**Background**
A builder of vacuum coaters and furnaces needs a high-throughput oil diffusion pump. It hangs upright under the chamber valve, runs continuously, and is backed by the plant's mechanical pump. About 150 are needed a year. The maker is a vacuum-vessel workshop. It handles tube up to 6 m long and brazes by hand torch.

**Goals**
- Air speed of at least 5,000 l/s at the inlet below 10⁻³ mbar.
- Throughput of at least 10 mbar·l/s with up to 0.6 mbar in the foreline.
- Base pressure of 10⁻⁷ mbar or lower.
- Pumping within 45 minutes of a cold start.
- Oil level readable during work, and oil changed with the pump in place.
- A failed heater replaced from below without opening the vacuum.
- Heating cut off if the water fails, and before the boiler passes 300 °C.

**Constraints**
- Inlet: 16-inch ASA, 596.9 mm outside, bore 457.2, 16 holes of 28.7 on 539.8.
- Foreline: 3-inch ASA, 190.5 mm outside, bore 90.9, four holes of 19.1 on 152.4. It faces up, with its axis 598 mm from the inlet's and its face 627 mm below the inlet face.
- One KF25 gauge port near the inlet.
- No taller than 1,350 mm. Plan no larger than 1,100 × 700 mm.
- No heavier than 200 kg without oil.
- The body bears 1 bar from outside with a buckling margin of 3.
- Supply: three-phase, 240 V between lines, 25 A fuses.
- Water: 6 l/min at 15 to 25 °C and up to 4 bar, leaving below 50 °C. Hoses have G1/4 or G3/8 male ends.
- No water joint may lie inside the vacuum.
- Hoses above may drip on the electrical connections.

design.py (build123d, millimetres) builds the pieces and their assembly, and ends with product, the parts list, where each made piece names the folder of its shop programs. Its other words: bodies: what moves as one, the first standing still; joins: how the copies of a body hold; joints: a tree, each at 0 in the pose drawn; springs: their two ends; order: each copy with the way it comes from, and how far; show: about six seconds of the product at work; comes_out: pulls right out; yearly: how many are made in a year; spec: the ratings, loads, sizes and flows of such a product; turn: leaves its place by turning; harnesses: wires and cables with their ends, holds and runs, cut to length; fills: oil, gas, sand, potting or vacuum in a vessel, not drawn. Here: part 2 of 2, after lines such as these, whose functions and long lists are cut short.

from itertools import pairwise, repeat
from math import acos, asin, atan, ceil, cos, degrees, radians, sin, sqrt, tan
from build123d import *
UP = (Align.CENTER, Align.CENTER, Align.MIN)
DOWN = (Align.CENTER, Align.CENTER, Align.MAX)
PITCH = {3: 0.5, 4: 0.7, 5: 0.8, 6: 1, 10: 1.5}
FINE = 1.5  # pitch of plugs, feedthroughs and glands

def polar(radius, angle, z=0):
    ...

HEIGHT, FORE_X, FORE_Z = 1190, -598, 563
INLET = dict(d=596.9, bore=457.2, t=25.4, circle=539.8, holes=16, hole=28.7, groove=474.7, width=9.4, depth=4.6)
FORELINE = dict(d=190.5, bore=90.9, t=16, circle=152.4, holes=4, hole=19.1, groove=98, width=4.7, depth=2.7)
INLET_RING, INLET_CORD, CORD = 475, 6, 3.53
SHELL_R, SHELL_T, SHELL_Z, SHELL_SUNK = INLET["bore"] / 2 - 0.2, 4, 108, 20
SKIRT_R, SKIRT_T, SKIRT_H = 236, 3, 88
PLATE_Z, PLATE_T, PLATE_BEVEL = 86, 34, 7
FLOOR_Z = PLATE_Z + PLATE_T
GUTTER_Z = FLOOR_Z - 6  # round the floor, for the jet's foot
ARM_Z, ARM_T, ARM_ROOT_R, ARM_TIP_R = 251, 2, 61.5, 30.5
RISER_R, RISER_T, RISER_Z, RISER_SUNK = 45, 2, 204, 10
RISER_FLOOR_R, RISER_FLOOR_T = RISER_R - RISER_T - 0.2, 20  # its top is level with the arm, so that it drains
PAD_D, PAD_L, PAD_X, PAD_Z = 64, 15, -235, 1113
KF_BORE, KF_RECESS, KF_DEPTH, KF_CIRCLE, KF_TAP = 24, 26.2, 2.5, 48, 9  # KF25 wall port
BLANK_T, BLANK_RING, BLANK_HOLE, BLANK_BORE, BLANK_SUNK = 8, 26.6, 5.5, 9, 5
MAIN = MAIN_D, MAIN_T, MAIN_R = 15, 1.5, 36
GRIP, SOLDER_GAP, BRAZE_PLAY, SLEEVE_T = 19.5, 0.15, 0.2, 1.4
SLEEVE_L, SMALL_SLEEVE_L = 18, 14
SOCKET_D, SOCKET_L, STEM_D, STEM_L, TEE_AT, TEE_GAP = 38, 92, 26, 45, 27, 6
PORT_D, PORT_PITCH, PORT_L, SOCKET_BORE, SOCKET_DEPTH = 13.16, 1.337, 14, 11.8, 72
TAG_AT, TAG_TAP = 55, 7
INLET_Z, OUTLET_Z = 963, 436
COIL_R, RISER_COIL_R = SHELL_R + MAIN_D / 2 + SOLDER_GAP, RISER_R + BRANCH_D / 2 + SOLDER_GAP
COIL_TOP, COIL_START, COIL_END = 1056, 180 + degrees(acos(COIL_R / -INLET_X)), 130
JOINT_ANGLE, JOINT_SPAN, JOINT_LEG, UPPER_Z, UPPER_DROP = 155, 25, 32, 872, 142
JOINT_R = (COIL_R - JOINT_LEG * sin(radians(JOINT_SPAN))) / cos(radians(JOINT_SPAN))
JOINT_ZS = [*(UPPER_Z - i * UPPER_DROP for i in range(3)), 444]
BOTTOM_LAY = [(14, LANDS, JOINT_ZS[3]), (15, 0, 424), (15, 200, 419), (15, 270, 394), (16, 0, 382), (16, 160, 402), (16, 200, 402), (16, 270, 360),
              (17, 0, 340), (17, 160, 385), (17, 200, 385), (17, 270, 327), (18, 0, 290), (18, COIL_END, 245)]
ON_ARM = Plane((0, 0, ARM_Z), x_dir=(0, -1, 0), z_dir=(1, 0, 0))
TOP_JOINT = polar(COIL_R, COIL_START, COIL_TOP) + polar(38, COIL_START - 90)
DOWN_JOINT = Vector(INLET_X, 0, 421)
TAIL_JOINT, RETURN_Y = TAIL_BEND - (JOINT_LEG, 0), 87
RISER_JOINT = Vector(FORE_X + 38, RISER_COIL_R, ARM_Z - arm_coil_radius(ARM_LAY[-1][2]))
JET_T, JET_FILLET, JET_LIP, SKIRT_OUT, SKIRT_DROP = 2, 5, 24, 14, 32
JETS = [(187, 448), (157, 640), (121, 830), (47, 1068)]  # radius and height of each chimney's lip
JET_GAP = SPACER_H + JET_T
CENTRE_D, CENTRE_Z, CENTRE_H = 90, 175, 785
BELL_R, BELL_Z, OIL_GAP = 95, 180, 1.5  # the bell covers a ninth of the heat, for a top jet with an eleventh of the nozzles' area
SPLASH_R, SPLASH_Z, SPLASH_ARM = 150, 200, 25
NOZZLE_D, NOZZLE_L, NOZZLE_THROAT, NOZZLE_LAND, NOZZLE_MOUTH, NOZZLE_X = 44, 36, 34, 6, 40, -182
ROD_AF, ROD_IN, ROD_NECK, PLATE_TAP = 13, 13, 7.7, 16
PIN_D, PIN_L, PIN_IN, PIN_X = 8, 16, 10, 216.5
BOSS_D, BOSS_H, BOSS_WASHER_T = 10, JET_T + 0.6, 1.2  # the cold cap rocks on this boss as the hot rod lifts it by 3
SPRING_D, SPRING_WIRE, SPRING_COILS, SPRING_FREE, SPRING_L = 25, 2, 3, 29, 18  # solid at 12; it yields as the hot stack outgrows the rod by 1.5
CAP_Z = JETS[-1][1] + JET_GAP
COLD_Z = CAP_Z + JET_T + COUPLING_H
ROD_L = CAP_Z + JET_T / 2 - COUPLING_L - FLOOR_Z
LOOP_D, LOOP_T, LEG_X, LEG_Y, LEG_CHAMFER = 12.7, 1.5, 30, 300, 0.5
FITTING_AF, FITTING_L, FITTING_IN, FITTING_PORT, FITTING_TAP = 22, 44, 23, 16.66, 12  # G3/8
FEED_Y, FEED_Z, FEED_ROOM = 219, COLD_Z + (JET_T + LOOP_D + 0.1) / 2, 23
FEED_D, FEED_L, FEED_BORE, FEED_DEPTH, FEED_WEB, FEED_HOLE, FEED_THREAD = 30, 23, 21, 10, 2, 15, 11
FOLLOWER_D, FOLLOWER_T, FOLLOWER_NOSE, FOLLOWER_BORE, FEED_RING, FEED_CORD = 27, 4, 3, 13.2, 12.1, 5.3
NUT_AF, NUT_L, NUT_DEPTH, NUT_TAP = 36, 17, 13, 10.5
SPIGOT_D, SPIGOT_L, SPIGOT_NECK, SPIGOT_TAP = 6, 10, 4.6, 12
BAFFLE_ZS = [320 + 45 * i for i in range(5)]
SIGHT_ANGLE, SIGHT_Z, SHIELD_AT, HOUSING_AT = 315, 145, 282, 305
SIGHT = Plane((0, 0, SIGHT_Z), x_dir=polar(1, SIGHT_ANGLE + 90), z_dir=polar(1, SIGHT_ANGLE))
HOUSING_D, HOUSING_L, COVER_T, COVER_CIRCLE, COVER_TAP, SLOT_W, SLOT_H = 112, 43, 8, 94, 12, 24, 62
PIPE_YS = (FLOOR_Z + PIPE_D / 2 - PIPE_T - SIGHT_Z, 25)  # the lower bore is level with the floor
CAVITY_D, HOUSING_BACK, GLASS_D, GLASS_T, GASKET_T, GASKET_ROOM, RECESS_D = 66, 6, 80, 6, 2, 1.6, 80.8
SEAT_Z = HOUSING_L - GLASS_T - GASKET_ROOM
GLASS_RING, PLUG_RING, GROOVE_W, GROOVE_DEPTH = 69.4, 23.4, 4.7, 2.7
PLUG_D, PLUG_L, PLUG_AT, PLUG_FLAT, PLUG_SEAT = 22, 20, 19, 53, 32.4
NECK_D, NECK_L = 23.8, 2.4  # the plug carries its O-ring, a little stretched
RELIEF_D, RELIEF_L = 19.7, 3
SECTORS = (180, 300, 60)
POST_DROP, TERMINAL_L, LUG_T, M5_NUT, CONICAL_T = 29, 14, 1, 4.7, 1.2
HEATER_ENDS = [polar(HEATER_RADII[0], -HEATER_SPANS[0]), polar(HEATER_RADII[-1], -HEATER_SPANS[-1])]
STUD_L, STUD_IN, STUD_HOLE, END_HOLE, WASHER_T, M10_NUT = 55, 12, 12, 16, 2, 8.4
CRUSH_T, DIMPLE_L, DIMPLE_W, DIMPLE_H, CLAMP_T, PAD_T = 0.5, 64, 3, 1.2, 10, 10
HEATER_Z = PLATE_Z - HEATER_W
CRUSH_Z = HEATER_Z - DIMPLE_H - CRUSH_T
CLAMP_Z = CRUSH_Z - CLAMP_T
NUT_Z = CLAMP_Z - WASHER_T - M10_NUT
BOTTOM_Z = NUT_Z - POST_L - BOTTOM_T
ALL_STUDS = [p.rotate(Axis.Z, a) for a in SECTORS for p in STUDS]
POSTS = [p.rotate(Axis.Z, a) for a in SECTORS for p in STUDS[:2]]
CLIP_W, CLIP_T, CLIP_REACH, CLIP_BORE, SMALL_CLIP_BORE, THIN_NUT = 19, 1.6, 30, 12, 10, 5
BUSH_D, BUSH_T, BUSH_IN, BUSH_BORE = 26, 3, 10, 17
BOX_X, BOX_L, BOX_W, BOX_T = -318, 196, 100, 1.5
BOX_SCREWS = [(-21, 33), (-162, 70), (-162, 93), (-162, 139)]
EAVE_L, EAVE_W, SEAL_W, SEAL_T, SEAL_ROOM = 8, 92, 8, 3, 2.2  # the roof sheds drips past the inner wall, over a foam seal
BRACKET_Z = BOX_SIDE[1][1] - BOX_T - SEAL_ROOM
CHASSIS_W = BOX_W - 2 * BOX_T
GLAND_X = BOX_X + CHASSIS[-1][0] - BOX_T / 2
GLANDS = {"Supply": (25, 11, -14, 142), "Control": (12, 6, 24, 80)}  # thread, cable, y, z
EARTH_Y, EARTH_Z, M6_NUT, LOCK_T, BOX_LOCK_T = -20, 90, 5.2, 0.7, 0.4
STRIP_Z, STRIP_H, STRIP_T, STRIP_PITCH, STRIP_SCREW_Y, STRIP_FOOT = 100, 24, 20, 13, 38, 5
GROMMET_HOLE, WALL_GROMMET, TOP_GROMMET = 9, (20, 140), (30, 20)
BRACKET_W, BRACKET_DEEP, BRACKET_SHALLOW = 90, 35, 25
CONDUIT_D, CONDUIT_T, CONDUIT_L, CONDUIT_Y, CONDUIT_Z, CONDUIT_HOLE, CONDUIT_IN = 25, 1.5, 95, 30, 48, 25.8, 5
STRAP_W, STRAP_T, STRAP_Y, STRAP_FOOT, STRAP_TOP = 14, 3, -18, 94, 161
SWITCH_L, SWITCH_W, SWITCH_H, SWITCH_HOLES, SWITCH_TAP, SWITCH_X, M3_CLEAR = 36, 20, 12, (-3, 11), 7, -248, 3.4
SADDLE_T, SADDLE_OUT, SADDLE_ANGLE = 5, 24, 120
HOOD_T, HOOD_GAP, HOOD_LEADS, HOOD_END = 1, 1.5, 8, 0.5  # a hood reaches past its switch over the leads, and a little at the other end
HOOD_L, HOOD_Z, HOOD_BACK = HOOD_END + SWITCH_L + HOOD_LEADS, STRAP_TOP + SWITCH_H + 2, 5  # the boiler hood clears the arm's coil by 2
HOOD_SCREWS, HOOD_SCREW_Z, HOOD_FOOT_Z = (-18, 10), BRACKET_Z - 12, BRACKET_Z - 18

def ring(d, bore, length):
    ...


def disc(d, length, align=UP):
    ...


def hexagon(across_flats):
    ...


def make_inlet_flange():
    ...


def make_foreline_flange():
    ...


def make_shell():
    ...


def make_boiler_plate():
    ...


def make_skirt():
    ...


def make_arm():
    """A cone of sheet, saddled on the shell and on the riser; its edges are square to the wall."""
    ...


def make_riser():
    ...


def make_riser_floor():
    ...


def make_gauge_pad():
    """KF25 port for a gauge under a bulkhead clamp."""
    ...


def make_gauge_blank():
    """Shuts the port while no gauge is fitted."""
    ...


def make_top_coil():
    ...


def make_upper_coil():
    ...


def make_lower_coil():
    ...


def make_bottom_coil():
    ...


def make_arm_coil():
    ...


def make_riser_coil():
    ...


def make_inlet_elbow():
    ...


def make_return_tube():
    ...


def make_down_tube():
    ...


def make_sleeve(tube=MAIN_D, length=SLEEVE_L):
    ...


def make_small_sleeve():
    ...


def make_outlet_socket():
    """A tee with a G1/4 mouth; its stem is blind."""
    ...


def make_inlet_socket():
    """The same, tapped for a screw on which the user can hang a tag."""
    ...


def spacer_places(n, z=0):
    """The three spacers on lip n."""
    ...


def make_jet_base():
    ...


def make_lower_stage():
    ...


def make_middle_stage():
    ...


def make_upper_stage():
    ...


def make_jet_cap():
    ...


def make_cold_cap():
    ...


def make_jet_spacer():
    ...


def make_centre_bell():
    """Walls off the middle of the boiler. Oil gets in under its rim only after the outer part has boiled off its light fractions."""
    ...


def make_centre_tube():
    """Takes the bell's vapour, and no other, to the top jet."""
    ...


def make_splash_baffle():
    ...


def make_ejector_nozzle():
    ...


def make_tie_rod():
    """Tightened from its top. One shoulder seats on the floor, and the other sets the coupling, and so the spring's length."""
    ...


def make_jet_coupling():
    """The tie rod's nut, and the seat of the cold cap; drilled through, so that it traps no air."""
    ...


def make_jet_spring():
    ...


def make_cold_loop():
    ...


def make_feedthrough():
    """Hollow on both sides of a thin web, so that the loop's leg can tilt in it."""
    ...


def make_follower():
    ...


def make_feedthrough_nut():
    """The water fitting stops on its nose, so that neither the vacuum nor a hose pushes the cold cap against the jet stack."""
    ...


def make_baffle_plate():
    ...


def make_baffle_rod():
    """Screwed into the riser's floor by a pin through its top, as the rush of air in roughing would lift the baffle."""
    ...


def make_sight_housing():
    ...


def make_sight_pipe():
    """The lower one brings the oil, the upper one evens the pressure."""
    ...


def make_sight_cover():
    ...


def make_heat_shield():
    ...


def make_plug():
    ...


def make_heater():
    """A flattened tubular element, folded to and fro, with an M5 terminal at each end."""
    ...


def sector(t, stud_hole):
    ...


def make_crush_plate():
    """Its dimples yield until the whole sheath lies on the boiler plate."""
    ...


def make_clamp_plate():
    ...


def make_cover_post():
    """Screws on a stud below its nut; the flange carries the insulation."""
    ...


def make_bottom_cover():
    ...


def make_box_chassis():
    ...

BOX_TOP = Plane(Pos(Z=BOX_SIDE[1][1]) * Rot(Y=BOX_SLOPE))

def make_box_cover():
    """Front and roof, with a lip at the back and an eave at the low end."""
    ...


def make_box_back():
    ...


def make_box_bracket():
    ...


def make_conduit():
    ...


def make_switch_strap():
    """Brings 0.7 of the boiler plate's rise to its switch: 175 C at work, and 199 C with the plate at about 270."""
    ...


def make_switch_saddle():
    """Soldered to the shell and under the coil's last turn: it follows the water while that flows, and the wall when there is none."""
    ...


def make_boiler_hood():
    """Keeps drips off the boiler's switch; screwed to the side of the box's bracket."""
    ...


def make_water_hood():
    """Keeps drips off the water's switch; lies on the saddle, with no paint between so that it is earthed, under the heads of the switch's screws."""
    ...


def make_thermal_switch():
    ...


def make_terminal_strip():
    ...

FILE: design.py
def make_gland(d, cable):
    with BuildPart() as gland:
        with BuildSketch():
            hexagon(d + 4)
        extrude(amount=4)
        Cylinder(d / 2 + 1.5, d / 2 + 12, align=UP)
        fillet(gland.edges().sort_by(Axis.Z)[-1], 3)
        Cylinder(d / 2, 8, align=DOWN)
        Hole(cable / 2)
    return gland.part


def make_grommet():
    with BuildPart() as grommet:
        Cylinder(GROMMET_HOLE / 2 + 2, BOX_T + 4)
        Cylinder(GROMMET_HOLE, BOX_T, mode=Mode.SUBTRACT)
        Cylinder(GROMMET_HOLE / 2, BOX_T)
        Hole(GROMMET_HOLE / 2 - 2)
    return grommet.part


def make_conduit_bush():
    with BuildPart() as bush:
        Cylinder(BUSH_D / 2, BUSH_T, align=UP)
        Cylinder(CONDUIT_D / 2 - CONDUIT_T - 0.15, BUSH_IN, align=DOWN)
        Hole(BUSH_BORE / 2)
        fillet(bush.edges().group_by(Axis.Z)[-1], 2)
    return bush.part


def make_lead_clip(bore):
    with BuildPart() as clip:
        with BuildSketch(Plane.XZ):
            with Locations((CLIP_REACH, 0)):
                Rectangle(CLIP_REACH + CLIP_W / 2, CLIP_T, align=Align.MAX)
            with Locations((CLIP_REACH, -bore / 2 - CLIP_T)):
                Circle(bore / 2 + CLIP_T)
                Circle(bore / 2, mode=Mode.SUBTRACT)
        extrude(amount=CLIP_W / 2, both=True)
        Hole(5.25)
    return clip.part


def make_water_fitting():
    with BuildPart() as fitting:
        add(make_nut(LOOP_D - 2, FITTING_AF, FITTING_L))
        with Locations((0, 0, FITTING_IN - 5)):
            add(ring(2 * FITTING_AF, FITTING_AF - 3, 5), mode=Mode.SUBTRACT)
        Hole(LOOP_D / 2, FITTING_IN)
        with Locations((0, 0, FITTING_L)):
            Hole(FITTING_PORT / 2, FITTING_TAP)
    return fitting.part


def make_cap_screw(d, length):
    head, key = {3: (5.5, 2.5), 4: (7, 3), 5: (8.5, 4), 6: (10, 5)}[d]
    with BuildPart() as screw:
        Cylinder(head / 2, d, align=UP)
        Cylinder(d / 2, length, align=DOWN)
        with BuildSketch(Plane.XY.offset(d)):
            hexagon(key)
        extrude(amount=-d / 2, mode=Mode.SUBTRACT)
    return screw.part


def make_tapping_screw():
    with BuildPart() as screw:
        Cylinder(2.75, 2.4, align=UP)
        fillet(screw.edges().sort_by(Axis.Z)[-1], 1)
        Cylinder(1.45, 6.5, align=DOWN)
    return screw.part


def make_nut(d, across_flats, height):
    with BuildPart() as nut:
        with BuildSketch():
            hexagon(across_flats)
        extrude(amount=height)
        Hole(d / 2)
    return nut.part


def make_o_ring(bore, cord):
    with BuildPart() as seal:
        Torus((bore + cord) / 2, cord / 2)
    return seal.part


# ---- Assembly

def leftward(x, y, z):
    """A piece's z points to -x, its x upward."""
    return Location((x, y, z), (0, -90, 0))


def rearward(x, y, z=FEED_Z):
    return Location((x, y, z), (-90, 0, 0))


def on_sight(out, x=0, y=0):
    return SIGHT.location * Pos(x, y, out)


LEFT, RIGHT, BACK, FRONT, ABOVE, BELOW = (-1, 0, 0), (1, 0, 0), (0, 1, 0), (0, -1, 0), (0, 0, 1), (0, 0, -1)
SLEEVES = [*[(polar(JOINT_R, JOINT_ANGLE, z), polar(1, JOINT_ANGLE - 90)) for z in reversed(JOINT_ZS)],  # middle, and the way it comes from
           (TOP_JOINT, polar(1, COIL_START - 90)), (TAIL_JOINT, LEFT)]
SMALL_SLEEVES = [(DOWN_JOINT, BELOW), (RISER_JOINT, LEFT)]
LEGS, FEED_END, COVER_AT = (-LEG_X, LEG_X), FEED_Y + FEED_L, HOUSING_AT + HOUSING_L
PLUGS = [on_sight(HOUSING_AT + PLUG_AT, 0, s * PLUG_FLAT) * Rot(X=-90 * s) for s in (1, -1)]  # fill, drain
LAST_FALL = (BOTTOM_LAY[-2][2] - BOTTOM_LAY[-1][2]) / COIL_END  # of the coil's last turn, a degree
SADDLE = (Location(polar(SHELL_R + SADDLE_OUT, SADDLE_ANGLE, BOTTOM_LAY[-2][2] - LAST_FALL * SADDLE_ANGLE), (0, 0, SADDLE_ANGLE + 90))
          * Rot(Y=degrees(atan(LAST_FALL / radians(COIL_R)))) * Pos(Z=-MAIN_D / 2 - SOLDER_GAP))
SWITCHES = [Pos(SWITCH_X, STRAP_Y, STRAP_TOP), SADDLE * Location((0, 0, -SADDLE_T), (180, 0, 0))]  # boiler, water
TERMINALS = [Location((0, 0, HEATER_Z - POST_DROP), (0, 0, a)) * Location(at, (180, 0, 0)) for a in SECTORS for at in HEATER_ENDS]
CLIPS = [Location(ALL_STUDS[stud] + (0, 0, NUT_Z - under * CLIP_T), (0, 0, a)) for stud, under, a in ((3, 0, 90), (3, 1, -90), (10, 0, 90))]
CONDUIT_ENDS = [Location((BOX_X - CONDUIT_IN + x, s * CONDUIT_Y, CONDUIT_Z), (0, a, 0)) for x, a in ((0, -90), (CONDUIT_L, 90)) for s in (-1, 1)]
BOSS_Z = COLD_Z - JET_T / 2 + BOSS_H
ON_BOX = [Location((BOX_X + x, s * BOX_W / 2, z), (-90 * s, 0, 0)) for s in (-1, 1) for x, z in BOX_SCREWS]
ON_BOX += [Location((SWITCH_X + x, -BRACKET_W / 2 - HOOD_T, HOOD_SCREW_Z), (90, 0, 0)) for x in HOOD_SCREWS]  # the last two hold the boiler hood
STRIP_X, WALL_X, LUG_AT = BOX_X - BOX_T, GLAND_X + BOX_T, LOCK_T + M6_NUT

if __name__ == "__main__":
    sleeve, spacer, plug, switch, grommet = make_sleeve(), make_jet_spacer(), make_plug(), make_thermal_switch(), make_grommet()
    heater, crush_plate, clamp_plate, pad = make_heater(), make_crush_plate(), make_clamp_plate(), sector(PAD_T, 20.2)
    post, nut, baffle_plate, upper_coil = make_cover_post(), make_nut(10, 16, M10_NUT), make_baffle_plate(), make_upper_coil()
    assembly = Compound(children=[
        Location((0, 0, PLATE_Z)) * make_boiler_plate(),  # Boiler plate-1
        Location((0, 0, SHELL_Z)) * make_shell(),  # Shell-1
        Location() * make_skirt(),  # Skirt-1
        Location((0, 0, HEIGHT)) * make_inlet_flange(),  # Inlet flange-1
        Location((0, 0, HEIGHT - INLET["depth"] + INLET_CORD / 2)) * make_o_ring(INLET_RING, INLET_CORD),  # Inlet O-ring-1
        Location((0, 0, ARM_Z)) * make_arm(),  # Arm-1
        Location((FORE_X, 0, RISER_Z)) * make_riser(),  # Riser-1
        Location((FORE_X, 0, RISER_Z)) * make_riser_floor(),  # Riser floor-1
        Location((FORE_X, 0, FORE_Z)) * make_foreline_flange(),  # Foreline flange-1
        Location((FORE_X, 0, FORE_Z - FORELINE["depth"] + CORD / 2)) * make_o_ring(FORELINE["groove"], CORD),  # Foreline O-ring-1
        leftward(PAD_X, 0, PAD_Z) * make_gauge_pad(),  # Gauge pad-1
        leftward(PAD_X, 0, PAD_Z) * make_gauge_blank(),  # Gauge blank-1
        leftward(PAD_X - GROOVE_DEPTH / 2, 0, PAD_Z) * make_o_ring(BLANK_RING, CORD),  # Blank O-ring-1
        *[leftward(PAD_X - BLANK_T + BLANK_SUNK, 0, PAD_Z) * at * make_cap_screw(5, 10) for at in PolarLocations(KF_CIRCLE / 2, 6)],  # Blank screw
        Location() * make_top_coil(),  # Top coil-1
        *[Location((0, 0, z)) * upper_coil for z in JOINT_ZS[:2]],  # Upper coil
        Location() * make_lower_coil(),  # Lower coil-1
        Location() * make_bottom_coil(),  # Bottom coil-1
        ON_ARM.location * make_arm_coil(),  # Arm coil-1
        Location((FORE_X, 0, 0)) * make_riser_coil(),  # Riser coil-1
        Location() * make_inlet_elbow(),  # Inlet elbow-1
        Location() * make_return_tube(),  # Return tube-1
        Location(DOWN_JOINT) * make_down_tube(),  # Down tube-1
        *[Plane(at, z_dir=way).offset(-SMALL_SLEEVE_L / 2).location * make_small_sleeve() for at, way in SMALL_SLEEVES],  # Small sleeve
        *[Plane(at, z_dir=way).offset(-SLEEVE_L / 2).location * sleeve for at, way in SLEEVES],  # Sleeve
        leftward(-SHELL_R, 0, INLET_Z) * make_inlet_socket(),  # Inlet socket-1
        Location((FORE_X + RISER_R, 0, OUTLET_Z), (0, 90, 0)) * make_outlet_socket(),  # Outlet socket-1
        Location((-SHELL_R - TAG_AT, 0, INLET_Z + SOCKET_D / 2)) * make_cap_screw(4, 5),  # Tag screw-1
        Location((PIN_X, 0, GUTTER_Z - PIN_IN)) * ring(PIN_D, 0.6 * PIN_D, PIN_L),  # Locating pin-1
        Location((0, 0, FLOOR_Z)) * make_tie_rod(),  # Tie rod-1
        Location((0, 0, JETS[0][1])) * make_jet_base(),  # Jet base-1
        Location((0, 0, CENTRE_Z)) * make_centre_tube(),  # Centre tube-1
        Location((0, 0, BELL_Z)) * make_centre_bell(),  # Centre bell-1
        Location((0, 0, SPLASH_Z)) * make_splash_baffle(),  # Splash baffle-1
        leftward(NOZZLE_X, 0, ARM_Z) * make_ejector_nozzle(),  # Ejector nozzle-1
        Location((0, 0, JETS[1][1])) * make_lower_stage(),  # Lower stage-1
        Location((0, 0, JETS[2][1])) * make_middle_stage(),  # Middle stage-1
        Location((0, 0, JETS[3][1])) * make_upper_stage(),  # Upper stage-1
        *[Location(at) * spacer for n, (_, z) in enumerate(JETS) for at in spacer_places(n, z + JET_GAP / 2)],  # Jet spacer
        Location((0, 0, CAP_Z)) * make_jet_cap(),  # Jet cap-1
        Location((0, 0, CAP_Z + JET_T / 2)) * make_jet_spring(),  # Jet spring-1
        Location((0, 0, CAP_Z + JET_T / 2)) * make_jet_coupling(),  # Jet coupling-1
        Location((0, 0, COLD_Z)) * make_cold_cap(),  # Cold cap-1
        Location((0, 0, FEED_Z)) * make_cold_loop(),  # Cold loop-1
        Location((0, 0, BOSS_Z)) * ring(15, 5.3, BOSS_WASHER_T),  # Cold cap washer-1
        Location((0, 0, BOSS_Z + BOSS_WASHER_T)) * make_cap_screw(5, 10),  # Cold cap screw-1
        *[rearward(x, FEED_Y) * make_feedthrough() for x in LEGS],  # Feedthrough
        *[rearward(x, FEED_END - FEED_DEPTH + FEED_CORD / 2) * make_o_ring(FEED_RING, FEED_CORD) for x in LEGS],  # Feedthrough O-ring
        *[rearward(x, FEED_END) * make_follower() for x in LEGS],  # Follower
        *[rearward(x, FEED_END + FOLLOWER_T - NUT_DEPTH) * make_feedthrough_nut() for x in LEGS],  # Feedthrough nut
        *[rearward(x, LEG_Y - FITTING_IN) * make_water_fitting() for x in LEGS],  # Water fitting
        Location((FORE_X, 0, RISER_Z + RISER_FLOOR_T)) * make_baffle_rod(),  # Baffle rod-1
        *[Location((FORE_X, 0, z), (0, 0, 180 * i)) * baffle_plate for i, z in enumerate(BAFFLE_ZS)],  # Baffle plate
        on_sight(HOUSING_AT) * make_sight_housing(),  # Sight housing-1
        *[on_sight(SHELL_R - SHELL_T, 0, y) * make_sight_pipe() for y in PIPE_YS],  # Sight pipe
        on_sight(SHIELD_AT) * make_heat_shield(),  # Heat shield-1
        on_sight(HOUSING_AT + SEAT_Z - GROOVE_DEPTH / 2) * make_o_ring(GLASS_RING, CORD),  # Glass O-ring-1
        on_sight(HOUSING_AT + SEAT_Z) * disc(GLASS_D, GLASS_T),  # Sight glass-1
        on_sight(COVER_AT - (GASKET_ROOM + GASKET_T) / 2) * ring(GLASS_D, CAVITY_D, GASKET_T),  # Glass gasket-1
        on_sight(COVER_AT) * make_sight_cover(),  # Sight cover-1
        *[on_sight(COVER_AT + COVER_T) * at * make_cap_screw(6, 16) for at in PolarLocations(COVER_CIRCLE / 2, 6)],  # Sight screw
        *[at * plug for at in PLUGS],  # Plug
        *[at * Pos(Z=-GROOVE_DEPTH / 2) * make_o_ring(PLUG_RING, CORD) for at in PLUGS],  # Plug O-ring
        *[Location((p.X, p.Y, PLATE_Z + STUD_IN)) * disc(10, STUD_L, DOWN) for p in ALL_STUDS],  # Stud
        *[Location((0, 0, HEATER_Z), (0, 0, a)) * heater for a in SECTORS],  # Heater
        *[at * Pos(Z=z) * make_nut(5, 8, M5_NUT) for z in (0, M5_NUT + LUG_T + CONICAL_T) for at in TERMINALS],  # Terminal nut
        *[at * Pos(Z=M5_NUT + LUG_T) * ring(11, 5.3, CONICAL_T) for at in TERMINALS],  # Terminal washer
        *[Location((0, 0, CRUSH_Z), (0, 0, a)) * crush_plate for a in SECTORS],  # Crush plate
        *[Location((0, 0, CLAMP_Z), (0, 0, a)) * clamp_plate for a in SECTORS],  # Clamp plate
        *[Location((p.X, p.Y, CLAMP_Z - WASHER_T)) * ring(20, 10.5, WASHER_T) for p in ALL_STUDS],  # Clamp washer
        *[Location((p.X, p.Y, NUT_Z)) * nut for p in ALL_STUDS],  # Clamp nut
        *[Location((0, 0, NUT_Z), (0, 0, a)) * pad for a in SECTORS],  # Insulation pad
        *[Location((p.X, p.Y, NUT_Z)) * post for p in POSTS],  # Cover post
        CLIPS[0] * make_lead_clip(CLIP_BORE),  # Lead clip-1
        *[at * make_lead_clip(SMALL_CLIP_BORE) for at in CLIPS[1:]],  # Small lead clip
        *[at * Pos(Z=-CLIP_T - THIN_NUT) * make_nut(10, 16, THIN_NUT) for at in CLIPS[1:]],  # Clip nut
        Location((0, 0, BOTTOM_Z)) * make_bottom_cover(),  # Bottom cover-1
        *[Location((p.X, p.Y, BOTTOM_Z), (180, 0, 0)) * make_cap_screw(5, 10) for p in POSTS],  # Bottom screw
        Location((BOX_X, 0, BRACKET_Z)) * make_box_bracket(),  # Box bracket-1
        Location((BOX_X, 0, 0)) * make_box_chassis(),  # Box chassis-1
        Location((BOX_X, 0, 0)) * make_box_cover(),  # Box cover-1
        Location((BOX_X, BOX_W / 2, 0), (90, 0, 0)) * make_box_back(),  # Box back-1
        Location((BOX_X - BOX_T + SEAL_W / 2, 0, BRACKET_Z)) * Box(SEAL_W, CHASSIS_W - 2, SEAL_T, align=UP),  # Box seal-1
        *[at * ring(6, 3.2, BOX_LOCK_T) for at in ON_BOX],  # Box washer
        *[at * Pos(Z=BOX_LOCK_T) * make_tapping_screw() for at in ON_BOX],  # Box screw
        *[Location((BOX_X - CONDUIT_IN, s * CONDUIT_Y, CONDUIT_Z), (0, 90, 0)) * make_conduit() for s in (-1, 1)],  # Conduit
        *[at * make_conduit_bush() for at in CONDUIT_ENDS],  # Conduit bush
        leftward(STRIP_X, 0, STRIP_Z) * make_terminal_strip(),  # Terminal strip-1
        *[leftward(STRIP_X - STRIP_FOOT, s * STRIP_SCREW_Y, STRIP_Z) * make_cap_screw(4, 12) for s in (-1, 1)],  # Strip screw
        *[Location((BOX_X, s * STRIP_SCREW_Y, STRIP_Z), (0, 90, 0)) * make_nut(4, 7, 3.2) for s in (-1, 1)],  # Strip nut
        leftward(GLAND_X, *GLANDS["Supply"][2:]) * make_gland(*GLANDS["Supply"][:2]),  # Supply gland-1
        leftward(GLAND_X, *GLANDS["Control"][2:]) * make_gland(*GLANDS["Control"][:2]),  # Control gland-1
        leftward(WALL_X + 4, *GLANDS["Supply"][2:]) * make_nut(25, 30, 4),  # Supply gland nut-1
        leftward(WALL_X + 4, *GLANDS["Control"][2:]) * make_nut(12, 17, 4),  # Control gland nut-1
        leftward(GLAND_X, EARTH_Y, EARTH_Z) * make_cap_screw(6, 16),  # Earth stud-1
        *[Location((WALL_X + x, EARTH_Y, EARTH_Z), (0, 90, 0)) * make_nut(6, 10, M6_NUT) for x in (LOCK_T, LUG_AT + LUG_T + LOCK_T)],  # Earth nut
        *[Location((WALL_X + x, EARTH_Y, EARTH_Z), (0, 90, 0)) * ring(11, 6.4, LOCK_T) for x in (0, LUG_AT + LUG_T)],  # Toothed washer
        leftward(BOX_X - BOX_T / 2, *WALL_GROMMET) * grommet,  # Grommet-1
        Location((BOX_X, 0, BRACKET_Z - BOX_T / 2)) * Pos(*TOP_GROMMET) * grommet,  # Grommet-2
        Location((0, STRAP_Y, 0)) * make_switch_strap(),  # Switch strap-1
        SADDLE * make_switch_saddle(),  # Switch saddle-1
        Location((SWITCH_X, 0, HOOD_Z)) * make_boiler_hood(),  # Boiler hood-1
        SADDLE * make_water_hood(),  # Water hood-1
        SWITCHES[0] * switch,  # Boiler thermal switch-1
        SWITCHES[1] * switch,  # Water thermal switch-1
        *[SWITCHES[0] * Location((x, 0, -STRAP_T), (180, 0, 0)) * make_cap_screw(3, 8) for x in SWITCH_HOLES],  # Strap screw
        *[SWITCHES[1] * Location((x, 0, -SADDLE_T - HOOD_T), (180, 0, 0)) * make_cap_screw(3, 10) for x in SWITCH_HOLES],  # Saddle screw
    ])


# ---- Product

STEEL, SHEET, STAINLESS, ALUMINIUM, BAR_ALUMINIUM = "mild steel S235", "steel DC01", "stainless steel 304", "aluminium 3003-H14", "aluminium 6061-T6"
GREY, SILVER, BRIGHT = "#75767b paint", "#c2c3c8 paint", "stainless steel"  # heat-resisting paints, outside only


def made(material, finish, *names):
    return {name: {"folder": name.lower().replace(" ", "_"), "material": material, "finish": finish} for name in names}


def bought(name, material=STAINLESS, finish=BRIGHT):
    return {"bought": name, "material": material, "finish": finish}


def o_ring(bore, cord, rubber):
    return bought(f"ORING {bore}x{cord}", f"rubber {rubber}", "black rubber")


def copies(name, last, first=1):
    return [f"{name}-{i}" for i in range(first, last + 1)]


def joined(how, to, *others):
    return [[other, to, how] for other in others]


def put(way, travel, *names):
    return {"put": names, "from": way, "travel": travel}


def lead(path, *names):
    return {"put": names, "path": path}


def group(name, first, *steps):
    return {"group": name, "steps": [{"put": [first]}, *steps]}


PIECES = {
    **made(STEEL, GREY, "Shell", "Riser", "Riser floor"),
    **made(STEEL, SILVER, "Boiler plate", "Skirt"),
    **made(STEEL, "blackened steel", "Clamp plate"),
    **made(SHEET, GREY, "Arm", "Box bracket", "Box chassis", "Box cover", "Box back", "Boiler hood", "Water hood"),
    **made(STAINLESS, GREY, "Gauge pad", "Gauge blank", "Inlet socket", "Outlet socket"),
    **made(STAINLESS, BRIGHT, "Inlet flange", "Foreline flange", "Jet coupling", "Jet spring", "Feedthrough", "Baffle rod", "Baffle plate", "Sight housing",
           "Sight pipe", "Sight cover", "Heat shield", "Plug", "Crush plate", "Cover post", "Bottom cover", "Conduit", "Tie rod"),
    **made("copper", GREY, "Top coil", "Upper coil", "Lower coil", "Bottom coil", "Arm coil", "Riser coil", "Inlet elbow", "Return tube", "Down tube", "Sleeve",
           "Small sleeve"),
    **made("copper", "nickel", "Cold cap", "Cold loop"),
    **made("copper", GREY, "Switch saddle"),
    **made("brass C360", "brass", "Follower", "Feedthrough nut"),
    **made("copper", SILVER, "Switch strap"),
    **made(ALUMINIUM, "aluminium", "Jet base", "Lower stage", "Middle stage", "Upper stage", "Jet cap", "Splash baffle", "Centre bell"),
    **made(BAR_ALUMINIUM, "aluminium", "Centre tube", "Ejector nozzle", "Jet spacer"),
    "Inlet O-ring": o_ring(INLET_RING, INLET_CORD, "NBR"),
    "Foreline O-ring": o_ring(FORELINE["groove"], CORD, "NBR"),
    "Feedthrough O-ring": o_ring(FEED_RING, FEED_CORD, "FKM"),
    "Glass O-ring": o_ring(GLASS_RING, CORD, "FKM"),
    "Blank O-ring": o_ring(BLANK_RING, CORD, "FKM"),
    "Plug O-ring": o_ring(PLUG_RING, CORD, "FKM"),
    "Sight glass": bought(f"sight glass disc {GLASS_D} x {GLASS_T}", "borosilicate glass 3.3", "clear"),
    "Glass gasket": bought(f"flat gasket {GLASS_D} x {CAVITY_D} x {GASKET_T}", "rubber FKM", "black rubber"),
    "Heater": bought("tubular sector heater 240 V 2700 W", "nickel alloy 625", "blackened steel") | {"grams": 750},
    "Insulation pad": bought("ceramic fibre pad, 10 thick, die-cut", "ceramic fibre board", "white paint"),
    "Boiler thermal switch": bought("thermal cut-out switch, opens at 199 C, 240 V 10 A") | {"grams": 30},
    "Water thermal switch": bought("thermostat switch, opens at 85 C, 240 V 10 A") | {"grams": 30},
    "Terminal strip": bought("ceramic terminal block, 5 ways of 16 mm2, 600 V 76 A", "ceramic steatite", "white paint"),
    "Supply gland": bought("cable gland M25x1.5", "brass C360", "nickel"),
    "Control gland": bought("cable gland M12x1.5", "brass C360", "nickel"),
    "Supply gland nut": bought("gland lock nut M25x1.5", "brass C360", "nickel"),
    "Control gland nut": bought("gland lock nut M12x1.5", "brass C360", "nickel"),
    "Water fitting": bought("compression fitting, 1/2 inch tube to G3/8 female, with nylon ferrules that slide off again", "brass CW617N", "brass"),
    "Conduit bush": bought("ceramic conduit end bush, for a bore of 22", "ceramic steatite", "white paint"),
    "Lead clip": bought(f"P-clip {CLIP_BORE}, stainless, lined with glass cloth, M10 hole"),
    "Small lead clip": bought(f"P-clip {SMALL_CLIP_BORE}, stainless, lined with glass cloth, M10 hole"),
    "Box seal": bought(f"self-adhesive silicone foam strip {SEAL_W} x {SEAL_T}", "foam", "black rubber"),
    "Terminal washer": bought("conical spring washer DIN 6796, 5, heat-resisting", "nickel alloy 625"),
    "Toothed washer": bought("toothed lock washer DIN 6797 A 6.4"),
    "Box washer": bought("toothed lock washer DIN 6797 A 3.2"),  # bites through the paint, and so earths cover, back and boiler hood
    "Grommet": bought("grommet, bore 5, for a hole of 9", "silicone", "black rubber"),
    "Cold cap washer": bought("large washer DIN 9021, 5.3"), "Clip nut": bought("ISO4035 M10"), "Locating pin": bought(f"spring pin ISO 8752, {PIN_D} x {PIN_L}"),
    "Stud": bought(f"ROD M10x{STUD_L}"), "Clamp washer": bought("ISO7089 M10"), "Clamp nut": bought("ISO4032 M10"),
    "Sight screw": bought("ISO4762 M6x16"), "Cold cap screw": bought("ISO4762 M5x10"), "Bottom screw": bought("ISO4762 M5x10"),
    "Strip screw": bought("ISO4762 M4x12"), "Strip nut": bought("ISO4032 M4"), "Strap screw": bought("ISO4762 M3x8"), "Saddle screw": bought("ISO4762 M3x10"),
    "Earth stud": bought("ISO4762 M6x16"), "Earth nut": bought("ISO4032 M6"), "Terminal nut": bought("ISO4032 M5"),
    "Box screw": bought("TAPPING 2.9x6.5"), "Tag screw": bought("ISO4762 M4x5"), "Blank screw": bought("ISO4762 M5x10"),
}
for _name, _male, _d, _low, _high in [
        ("Plug", True, PLUG_D, -PLUG_L, -NECK_L - RELIEF_L), ("Feedthrough", True, FEED_D, FEED_L - FEED_THREAD, FEED_L), ("Feedthrough nut", False, FEED_D, 0, NUT_TAP),
        *[(f"{k} gland", True, g[0], -8, 0) for k, g in GLANDS.items()], *[(f"{k} gland nut", False, g[0], 0, 4) for k, g in GLANDS.items()]]:
    PIECES[_name]["threads"] = [{"male": _male, "d": _d, "pitch": FINE, "from": (0, 0, _low), "to": (0, 0, _high)}]
for _name in ("Boiler thermal switch", "Water thermal switch"):
    PIECES[_name]["threads"] = [{"male": False, "d": 3, "pitch": PITCH[3], "from": (x, 0, 0), "to": (x, 0, SWITCH_TAP)} for x in SWITCH_HOLES]
PIECES["Baffle rod"]["threads"] = [{"male": True, "d": SPIGOT_D, "pitch": PITCH[SPIGOT_D], "from": (0, 0, -SPIGOT_L), "to": (0, 0, -RELIEF_L)}]
PIECES["Tie rod"]["threads"] = [
    {"male": True, "d": 10, "pitch": PITCH[10], "from": (0, 0, z + s * ROD_IN), "to": (0, 0, z + s * RELIEF_L)} for z, s in ((0, -1), (ROD_L, 1))]
PIECES["Water fitting"]["threads"] = [{"male": False, "d": FITTING_PORT, "pitch": PORT_PITCH, "from": (0, 0, FITTING_L), "to": (0, 0, FITTING_L - FITTING_TAP)}]
PIECES["Riser floor"]["threads"] = [
    {"male": False, "d": SPIGOT_D, "pitch": PITCH[SPIGOT_D], "from": (0, 0, RISER_FLOOR_T), "to": (0, 0, RISER_FLOOR_T - SPIGOT_TAP)}]
PIECES["Heater"]["threads"] = [
    {"male": True, "d": 5, "pitch": PITCH[5], "from": at - (0, 0, POST_DROP), "to": at - (0, 0, POST_DROP + TERMINAL_L)} for at in HEATER_ENDS]
PIECES["Sight housing"]["threads"] = [
    {"male": False, "d": PLUG_D, "pitch": FINE, "from": (0, s * PLUG_FLAT, PLUG_AT), "to": (0, s * CAVITY_D / 2, PLUG_AT)} for s in (-1, 1)]

SHELL_COILS = ["Bottom coil-1", "Lower coil-1", "Upper coil-2", "Upper coil-1", "Top coil-1"]
JACKET = [*SHELL_COILS, "Inlet elbow-1"]
STAGES = ["Jet base-1", "Lower stage-1", "Middle stage-1", "Upper stage-1"]
SPACERS = [copies("Jet spacer", 3 * n + 3, 3 * n + 1) for n in range(len(STAGES))]
PIPES, CONDUITS, OUT = copies("Sight pipe", 2), copies("Conduit", 2), SIGHT.z_dir
INTO_BOX = [(-50, 0, 0), (0, -150, 0)]
PLUG_OUT = 360 * ceil(PLUG_L / FINE)
COLD_TILT, COLD_DRAW = 18, 86  # the cold cap goes in tilted, its legs first
FITTING_Y, SADDLE_UP = LEG_Y - FITTING_IN + FITTING_L, SADDLE.z_axis.direction


def sleeve_on(n, tube):
    """Sleeve n, and the next tube into it."""
    way = SLEEVES[n - 1][1]
    return put(way, SLEEVE_L, f"Sleeve-{n}"), lead([way * SLEEVE_L, (0, 0, 300)], tube)


def pole(n, side):
    """The mouth of way n of the strip (L1, L2, L3, then the switches), above (1) or below (-1)."""
    return (STRIP_X - STRIP_T / 2, (n - 2) * STRIP_PITCH, STRIP_Z + side * STRIP_H / 2)


def strip_end(ways, side):
    return {"on": "Terminal strip-1", "by": "ferrule", "at": pole(sum(ways) / len(ways), side), "out": (0, 0, side), "row": BACK, "pitch": STRIP_PITCH}


def heater_end(heater, end, angle):
    at = (TERMINALS[2 * heater - 2 + end] * Pos(Z=M5_NUT)).position
    return {"on": f"Heater-{heater}", "by": "ring M5", "at": at, "out": polar(1, angle), "row": BELOW}


def clipped(copy, place, bore):
    return {"by": copy, "at": (place * Pos(CLIP_REACH, 0, -bore / 2 - CLIP_T)).position, "along": RIGHT}


def sleeved(*via):
    return {"via": via, "cover": "grey sleeve"}  # of glass braid


def gland_ends(name):
    """The user's cable: it goes on outside, is gripped in the gland and is stripped in the box."""
    y, z = GLANDS[name][2:]
    return ({"line": {"by": "open", "at": (GLAND_X - 38, y, z), "out": RIGHT}, "strip": {"by": "strip", "at": (GLAND_X + 35, y, z), "along": RIGHT}},
            {"gland": {"by": f"{name} gland-1", "at": (GLAND_X - 8, y, z), "along": RIGHT}})


def through_conduit(side):
    return [(x, side * CONDUIT_Y, z) for x, z in ((BOX_X - 36, CONDUIT_Z + 12), (BOX_X - 12, CONDUIT_Z), (12 - SKIRT_R, CONDUIT_Z))]


LEAD, AMPS, SWITCH_LEAD = "AWG10 nickel mica glass white 600 V", 11.3, "AWG14 PTFE grey"  # heater leads and their nickel lugs bear 540 C
GROMMET_X = BOX_X + TOP_GROMMET[0]
HARNESSES = [
    {"name": "Heaters", "after": "Saddle screw-1",  # three elements in delta; each lug lies between two nuts, under a spring washer
     "ends": {"tb": strip_end((0, 1, 2), -1), "h1a": heater_end(1, 0, 275), "h1b": heater_end(1, 1, 195), "h2a": heater_end(2, 0, 105),
              "h2b": heater_end(2, 1, 165), "h3a": heater_end(3, 0, 150), "h3b": heater_end(3, 1, 75)},
     "holds": {"c1": clipped("Lead clip-1", CLIPS[0], CLIP_BORE), **{f"c{n + 1}": clipped(f"Small lead clip-{n}", CLIPS[n], SMALL_CLIP_BORE) for n in (1, 2)}},
     "runs": [sleeved("tb", 240, *through_conduit(1), "c1", 260, "c3"), ["c1", 175, (-118, 75, 40), "h1a"], ["c1", 135, "h1b"], ["c3", 180, "h3a"],
              ["c3", 90, "h3b"], sleeved("tb", 228, *through_conduit(-1), "c2"), ["c2", 210, (-110, -75, 40), "h2a"], ["c2", 180, "h2b"]],
     "wires": [[f"L{line}", f"tb.{line}", f"{end}.1", LEAD, AMPS] for line, end in ((1, "h2a"), (2, "h2b"), (2, "h1a"), (3, "h1b"), (3, "h3a"), (1, "h3b"))]},
    {"name": "Switches", "after": "Saddle screw-1",  # in series, for the coil of the user's contactor
     "ends": {"tb": strip_end((3, 4), 1) | {"fitted_in_place": True},
              "boiler": {"on": "Boiler thermal switch-1", "by": "lead", "at": (SWITCHES[0] * Pos(-SWITCH_L / 2, 0, SWITCH_H / 2)).position, "out": LEFT, "row": BACK, "pitch": 4},
              "water": {"on": "Water thermal switch-1", "by": "lead", "at": (SWITCHES[1] * Pos(SWITCH_L / 2, 0, SWITCH_H / 2)).position,
                        "out": SADDLE.x_axis.direction, "row": SADDLE.y_axis.direction, "pitch": 4}},
     "holds": {"g1": {"by": "Grommet-1", "at": (BOX_X - BOX_T / 2, *WALL_GROMMET), "along": RIGHT},
               "g2": {"by": "Grommet-2", "at": (GROMMET_X, TOP_GROMMET[1], BRACKET_Z - BOX_T / 2), "along": ABOVE},
               "y": {"at": (GROMMET_X, TOP_GROMMET[1], BRACKET_Z + 11), "along": ABOVE},
               "tie": {"tie": "Return tube-1", "at": (GROMMET_X, TAIL_JOINT.Y + MAIN_D / 2 + 3, TAIL_JOINT.Z), "along": RIGHT}},
     "runs": [["tb", 29, "g1"], sleeved("g1", 42, "g2", 12, "y", 50, "boiler"), sleeved("y", 170, (GROMMET_X - 15, 80, 190), (GROMMET_X - 25, TAIL_JOINT.Y + 8, 230), "tie", 190, "water")],
     "wires": [["T1", "tb.1", "boiler.1", SWITCH_LEAD, 0.5], ["link", "boiler.2", "water.1", SWITCH_LEAD, 0.5], ["T2", "water.2", "tb.2", SWITCH_LEAD, 0.5]]},
    {"name": "Supply", "after": "Saddle screw-1",  # three-phase, wired on site from the user's 25 A fuses and contactor
     "ends": {**gland_ends("Supply")[0], "tb": strip_end((0, 1, 2), 1),
              "pe": {"on": "Earth stud-1", "by": "ring M6", "at": (WALL_X + LUG_AT, EARTH_Y, EARTH_Z), "out": (0, 0.6, 0.8), "row": RIGHT}},
     "holds": gland_ends("Supply")[1],
     "runs": [["line", 30, "gland", 43, "strip"], sleeved("strip", 125, "tb"), ["strip", 135, "pe"]],
     "cables": [{"kind": "4x4 mains cable", "d": GLANDS["Supply"][1], "from": "line", "to": "strip",
                 "cores": [["L1", "1", "1", "brown", 19.5], ["L2", "2", "2", "black", 19.5], ["L3", "3", "3", "grey", 19.5], ["PE", "4", "4", "green-yellow", 0]]}],
     "wires": [["L1", "strip.1", "tb.1", "4 mm2 brown", 19.5], ["L2", "strip.2", "tb.2", "4 mm2 black", 19.5],
               ["L3", "strip.3", "tb.3", "4 mm2 grey", 19.5], ["PE", "strip.4", "pe.1", "4 mm2 green-yellow"]]},
    {"name": "Control", "after": "Saddle screw-1",
     "ends": {**gland_ends("Control")[0], "tb": strip_end((3, 4), -1)},
     "holds": gland_ends("Control")[1],
     "runs": [["line", 30, "gland", 43, "strip", 120, "tb"]],
     "cables": [{"kind": "2x0.75 cable", "d": GLANDS["Control"][1], "from": "line", "to": "strip",
                 "cores": [["T1", "1", "1", "brown", 0.5], ["T2", "2", "2", "black", 0.5]]}],
     "wires": [["T1", "strip.1", "tb.1", "0.75 mm2 brown", 0.5], ["T2", "strip.2", "tb.2", "0.75 mm2 black", 0.5]]},
]

product = {
    "name": "High-throughput oil diffusion pump",
    "yearly": 150,
    "pieces": PIECES,
    "bodies": {"pump": ["Shell-1"], "fill plug": ["Plug-1", "Plug O-ring-1"], "drain plug": ["Plug-2", "Plug O-ring-2"]},

    "joins": [
        # TIG welds; those of the vacuum wall lie on its inside wherever the torch reaches
        *joined("weld", "Shell-1", "Boiler plate-1", "Inlet flange-1", "Arm-1", "Gauge pad-1", "Inlet socket-1", "Box bracket-1", *copies("Feedthrough", 2), *PIPES),
        *joined("weld", "Riser-1", "Arm-1", "Riser floor-1", "Foreline flange-1", "Outlet socket-1"),
        *joined("weld", "Skirt-1", "Boiler plate-1", *CONDUITS),
        *joined("weld", "Box chassis-1", "Box bracket-1", *CONDUITS),
        *joined("weld", "Sight housing-1", *PIPES),
        *joined("weld", "Heat shield-1", *PIPES),
        *joined("weld", "Baffle rod-1", *copies("Baffle plate", len(BAFFLE_ZS))),
        *joined("weld", "Splash baffle-1", "Centre tube-1", "Jet base-1"),
        ["Ejector nozzle-1", "Jet base-1", "weld"], ["Centre bell-1", "Centre tube-1", "weld"],
        *[join for stage, spacers in zip(STAGES, SPACERS) for join in joined("weld", stage, *spacers)],
        # Silver-brazed by torch
        *joined("solder", "Inlet socket-1", "Inlet elbow-1", "Down tube-1"),
        *joined("solder", "Outlet socket-1", "Riser coil-1", "Return tube-1"),
        *[join for n, pair in enumerate(pairwise(JACKET), 1) for join in joined("solder", f"Sleeve-{n}", *pair)],
        *joined("solder", "Sleeve-6", "Bottom coil-1", "Return tube-1"),
        *joined("solder", "Small sleeve-1", "Down tube-1", "Arm coil-1"),
        *joined("solder", "Small sleeve-2", "Arm coil-1", "Riser coil-1"),
        ["Cold loop-1", "Cold cap-1", "solder"], ["Switch strap-1", "Boiler plate-1", "solder"],
        # Soft-soldered last, after all welds and brazes have passed their leak tests
        *joined("solder", "Shell-1", *SHELL_COILS), ["Arm coil-1", "Arm-1", "solder"], ["Riser coil-1", "Riser-1", "solder"],
        *joined("solder", "Switch saddle-1", "Shell-1", "Bottom coil-1"),
        *[[f"Conduit bush-{n + 1}", CONDUITS[n % 2], "glue"] for n in range(4)],  # with ceramic cement
        ["Box seal-1", "Box bracket-1", "glue"],
        *joined("crimp", "Cold loop-1", *copies("Water fitting", 2)),  # each nut closes its ferrule all round the tube
        ["Locating pin-1", "Boiler plate-1", "press"],
        # The stack stands by its weight and under its spring; the flange O-rings lie loose until the mates are bolted on
        ["Jet base-1", "Boiler plate-1", "rests"],
        *[[stage, spacer, "rests"] for stage, spacers in zip([*STAGES[1:], "Jet cap-1"], SPACERS) for spacer in spacers],
        ["Inlet O-ring-1", "Inlet flange-1", "rests"], ["Foreline O-ring-1", "Foreline flange-1", "rests"],
    ],
    "joints": [{"name": name, "type": "screw", "on": "pump", "moves": f"{name} plug", "at": at.position, "axis": way, "pitch": FINE,
                "range": [0, PLUG_OUT], "comes_out": True} for name, at, way in zip(("fill", "drain"), PLUGS, (ABOVE, BELOW))],
    "springs": [{"copy": "Jet spring-1", "from": ["pump", (0, 0, CAP_Z + JET_T / 2)], "to": ["pump", (0, 0, CAP_Z + JET_T / 2 + SPRING_L)]}],
    "order": [
        # Arm and sight pipes are welded from inside, through the shell's open foot, before any copper is on
        {"put": ["Shell-1"]}, put(LEFT, 40, "Arm-1"),
        group("sight", "Sight housing-1", put(-OUT, 20, *PIPES), put(-OUT, 80, "Heat shield-1")), put(OUT, 40, "@sight"),
        group("floor", "Boiler plate-1", put(ABOVE, 20, "Locating pin-1")), put(BELOW, 20, "@floor"), put(BELOW, 20, "Skirt-1"),
        put(LEFT, 60, "Switch strap-1"), put(LEFT, 60, "Box bracket-1"), put(LEFT, 30, *CONDUITS), put(LEFT, 30, "Box chassis-1"),
        # The shell's water jacket is brazed and tested off the shell, and lowered over it as one
        group("jacket", SHELL_COILS[0], *[step for n, tube in enumerate(JACKET[1:], 1) for step in sleeve_on(n, tube)], put(LEFT, 20, "Sleeve-6"),
              lead([(0, 0, -8), (-80, 0, 0)], "Inlet socket-1"), put(BELOW, 20, "Down tube-1"), put(BELOW, 20, "Small sleeve-1")),
        put(LEFT, 400, "Arm coil-1"), put(LEFT, 20, "Small sleeve-2"), put(ABOVE, 1000, "@jacket"),
        put(ABOVE, 30, "Inlet flange-1"), put(LEFT, 100, "Gauge pad-1"), put(BACK, 100, *copies("Feedthrough", 2)),
        # The riser too is welded to the arm from inside, through its open foot; its floor comes after
        group("riser", "Riser-1", put(ABOVE, 380, "Riser coil-1"), put(ABOVE, 20, "Foreline flange-1"),
              lead([(0, 0, -8), (80, 0, 0)], "Outlet socket-1"), put(BELOW, 20, "Return tube-1")),
        put(LEFT, 400, "@riser"), put(BELOW, 40, "Riser floor-1"), put(polar(1, SADDLE_ANGLE), 40, "Switch saddle-1"),
        lead(INTO_BOX, *copies("Conduit bush", 2)), put(RIGHT, 15, *copies("Conduit bush", 4, 3)), put(BELOW, 100, *copies("Stud", 12)),
        *[put(BELOW, 100, *copies(name, n)) for name, n in (("Heater", 3), ("Crush plate", 3), ("Clamp plate", 3), ("Clamp washer", 12),
                                                            ("Clamp nut", 12), ("Insulation pad", 3), ("Cover post", 6), ("Terminal nut", 6),
                                                            ("Lead clip", 1), ("Small lead clip", 2), ("Clip nut", 2))],
        lead(INTO_BOX, "Terminal strip-1", "Grommet-1"), lead(INTO_BOX, *copies("Strip screw", 2)), put(LEFT, 60, "Supply gland-1", "Control gland-1", "Earth stud-1"),
        put(RIGHT, 20, "Supply gland nut-1", "Control gland nut-1", "Toothed washer-1", *copies("Strip nut", 2)), put(RIGHT, 20, "Earth nut-1"),
        put(BELOW, 10, "Grommet-2"), put(FRONT, 60, "Boiler thermal switch-1"), put(BELOW, 45, *copies("Strap screw", 2)),
        put(-SADDLE_UP, 20, "Water thermal switch-1"), put(polar(1, SADDLE_ANGLE), 40, "Water hood-1"), put(SADDLE_UP, 20, *copies("Saddle screw", 2)),
        put(FRONT, 60, "Boiler hood-1"), *[put(FRONT, 15, *copies(name, 10, 9)) for name in ("Box washer", "Box screw")],
        put(RIGHT, 20, "Toothed washer-2"), put(RIGHT, 20, "Earth nut-2"), put(BELOW, 20, *copies("Terminal washer", 6)), put(BELOW, 20, *copies("Terminal nut", 12, 7)),
        put(BELOW, 20, "Bottom cover-1"), put(BELOW, 20, *copies("Bottom screw", 6)),
        put(ABOVE, 5, "Box seal-1"), put(BACK, 20, "Box back-1"), lead([(0, 0, 2), BOX_TOP.x_dir * -(BOX_L + 20)], "Box cover-1"),
        *[put(way, 15, *copies(name, last, last - 3)) for name in ("Box washer", "Box screw") for way, last in ((FRONT, 4), (BACK, 8))],
        *[put(OUT, 30, name) for name in ("Glass O-ring-1", "Sight glass-1", "Glass gasket-1", "Sight cover-1")], put(OUT, 30, *copies("Sight screw", 6)),
        group("drain", "Plug-2", put(ABOVE, 25, "Plug O-ring-2")), put(BELOW, 30, "@drain"),
        group("blank", "Gauge blank-1", put(RIGHT, 10, "Blank O-ring-1")), put(LEFT, 80, "@blank"), put(LEFT, 80, *copies("Blank screw", 6)),
        put(ABOVE, 1100, "Tie rod-1"),
        group("jet 0", "Jet base-1", put(BELOW, 120, "Splash baffle-1"), put(ABOVE, 400, "Centre tube-1"), put(BELOW, 80, "Centre bell-1"),
              put(LEFT, 40, "Ejector nozzle-1"), put(ABOVE, 20, *SPACERS[0])),
        *[group(f"jet {n}", STAGES[n], put(ABOVE, 20, *SPACERS[n])) for n in (1, 2, 3)],
        *[put(ABOVE, 1100, f"@jet {n}") for n in range(4)], *[put(ABOVE, 160, name) for name in ("Jet cap-1", "Jet spring-1", "Jet coupling-1")],
        group("cold cap", "Cold cap-1", put(ABOVE, 20, "Cold loop-1")),
        {"put": ["@cold cap"], "turn": {"at": (0, FEED_END - FEED_DEPTH - FEED_WEB / 2, FEED_Z), "axis": LEFT, "angle": COLD_TILT},
         "path": [Vector(0, -COLD_DRAW, 0).rotate(Axis.X, -COLD_TILT), (0, 0, 150)]},
        put(ABOVE, 100, "Cold cap washer-1"), put(ABOVE, 100, "Cold cap screw-1"),
        *[put(BACK, 80, *copies(name, 2)) for name in ("Feedthrough O-ring", "Follower", "Feedthrough nut", "Water fitting")],
        group("baffle", "Baffle rod-1", *[put(ABOVE, 250, name) for name in copies("Baffle plate", len(BAFFLE_ZS))]), put(ABOVE, 360, "@baffle"),
        put(ABOVE, 20, "Inlet O-ring-1", "Foreline O-ring-1", "Tag screw-1"), group("fill", "Plug-1", put(BELOW, 25, "Plug O-ring-1")), put(ABOVE, 30, "@fill"),
    ],
    "show": [{"move": {plug: turn}, "seconds": 1.5} for plug in ("drain", "fill") for turn in (PLUG_OUT, 0)],
    "fills": [{"in": "Boiler plate-1", "of": "silicone oil", "litres": 2.8}],  # on the plate, within the shell
    "harnesses": HARNESSES,
    "spec": {
        "size": [None, INLET["d"] / 2 + FITTING_Y, HEIGHT], "volts": 240, "watts": 8100, "mbar": 7e-8, "bar": 1, "range_c": [15, 240],
        "hot": {name: 450 for name in copies("Heater", 3)},
        "vacuum": ["Shell-1", "Boiler plate-1", "Arm-1", "Riser-1", "Sight housing-1"],
        "wetted": ["Shell-1", "Boiler plate-1", *STAGES, "Cold cap-1", "Sight housing-1", "Sight glass-1"], "meets": ["silicone oil"],
        "mates": [["Inlet flange-1", f"PCD {INLET['circle']}"], ["Foreline flange-1", f"PCD {FORELINE['circle']}"],  # the ASA flanges
                  ["Gauge pad-1", "KF25 port", (PAD_X, 0, PAD_Z), LEFT], ["Inlet socket-1", "G1/4"], ["Outlet socket-1", "G1/4"],
                  *[[name, "G3/8"] for name in copies("Water fitting", 2)]],
        "loads": [{"in": "Shell-1", "bar": 1}, {"in": "Top coil-1", "bar": 4}],  # on the shell it presses from outside
        "flows": [{"of": "water", "bar": 4, "in": (-SHELL_R - SOCKET_L + 5, 0, INLET_Z), "out": (FORE_X + RISER_R + SOCKET_L - 5, 0, OUTLET_Z), "bore": 9},
                  {"of": "water", "bar": 4, "in": (-LEG_X, FITTING_Y - 5, FEED_Z), "out": (LEG_X, FITTING_Y - 5, FEED_Z), "bore": 9},
                  {"of": "air", "bar": 1, "in": (0, 0, HEIGHT - 10), "out": (FORE_X, 0, FORE_Z - 5), "bore": 20}],  # as roughing begins; under 1 mbar at work
    },
}
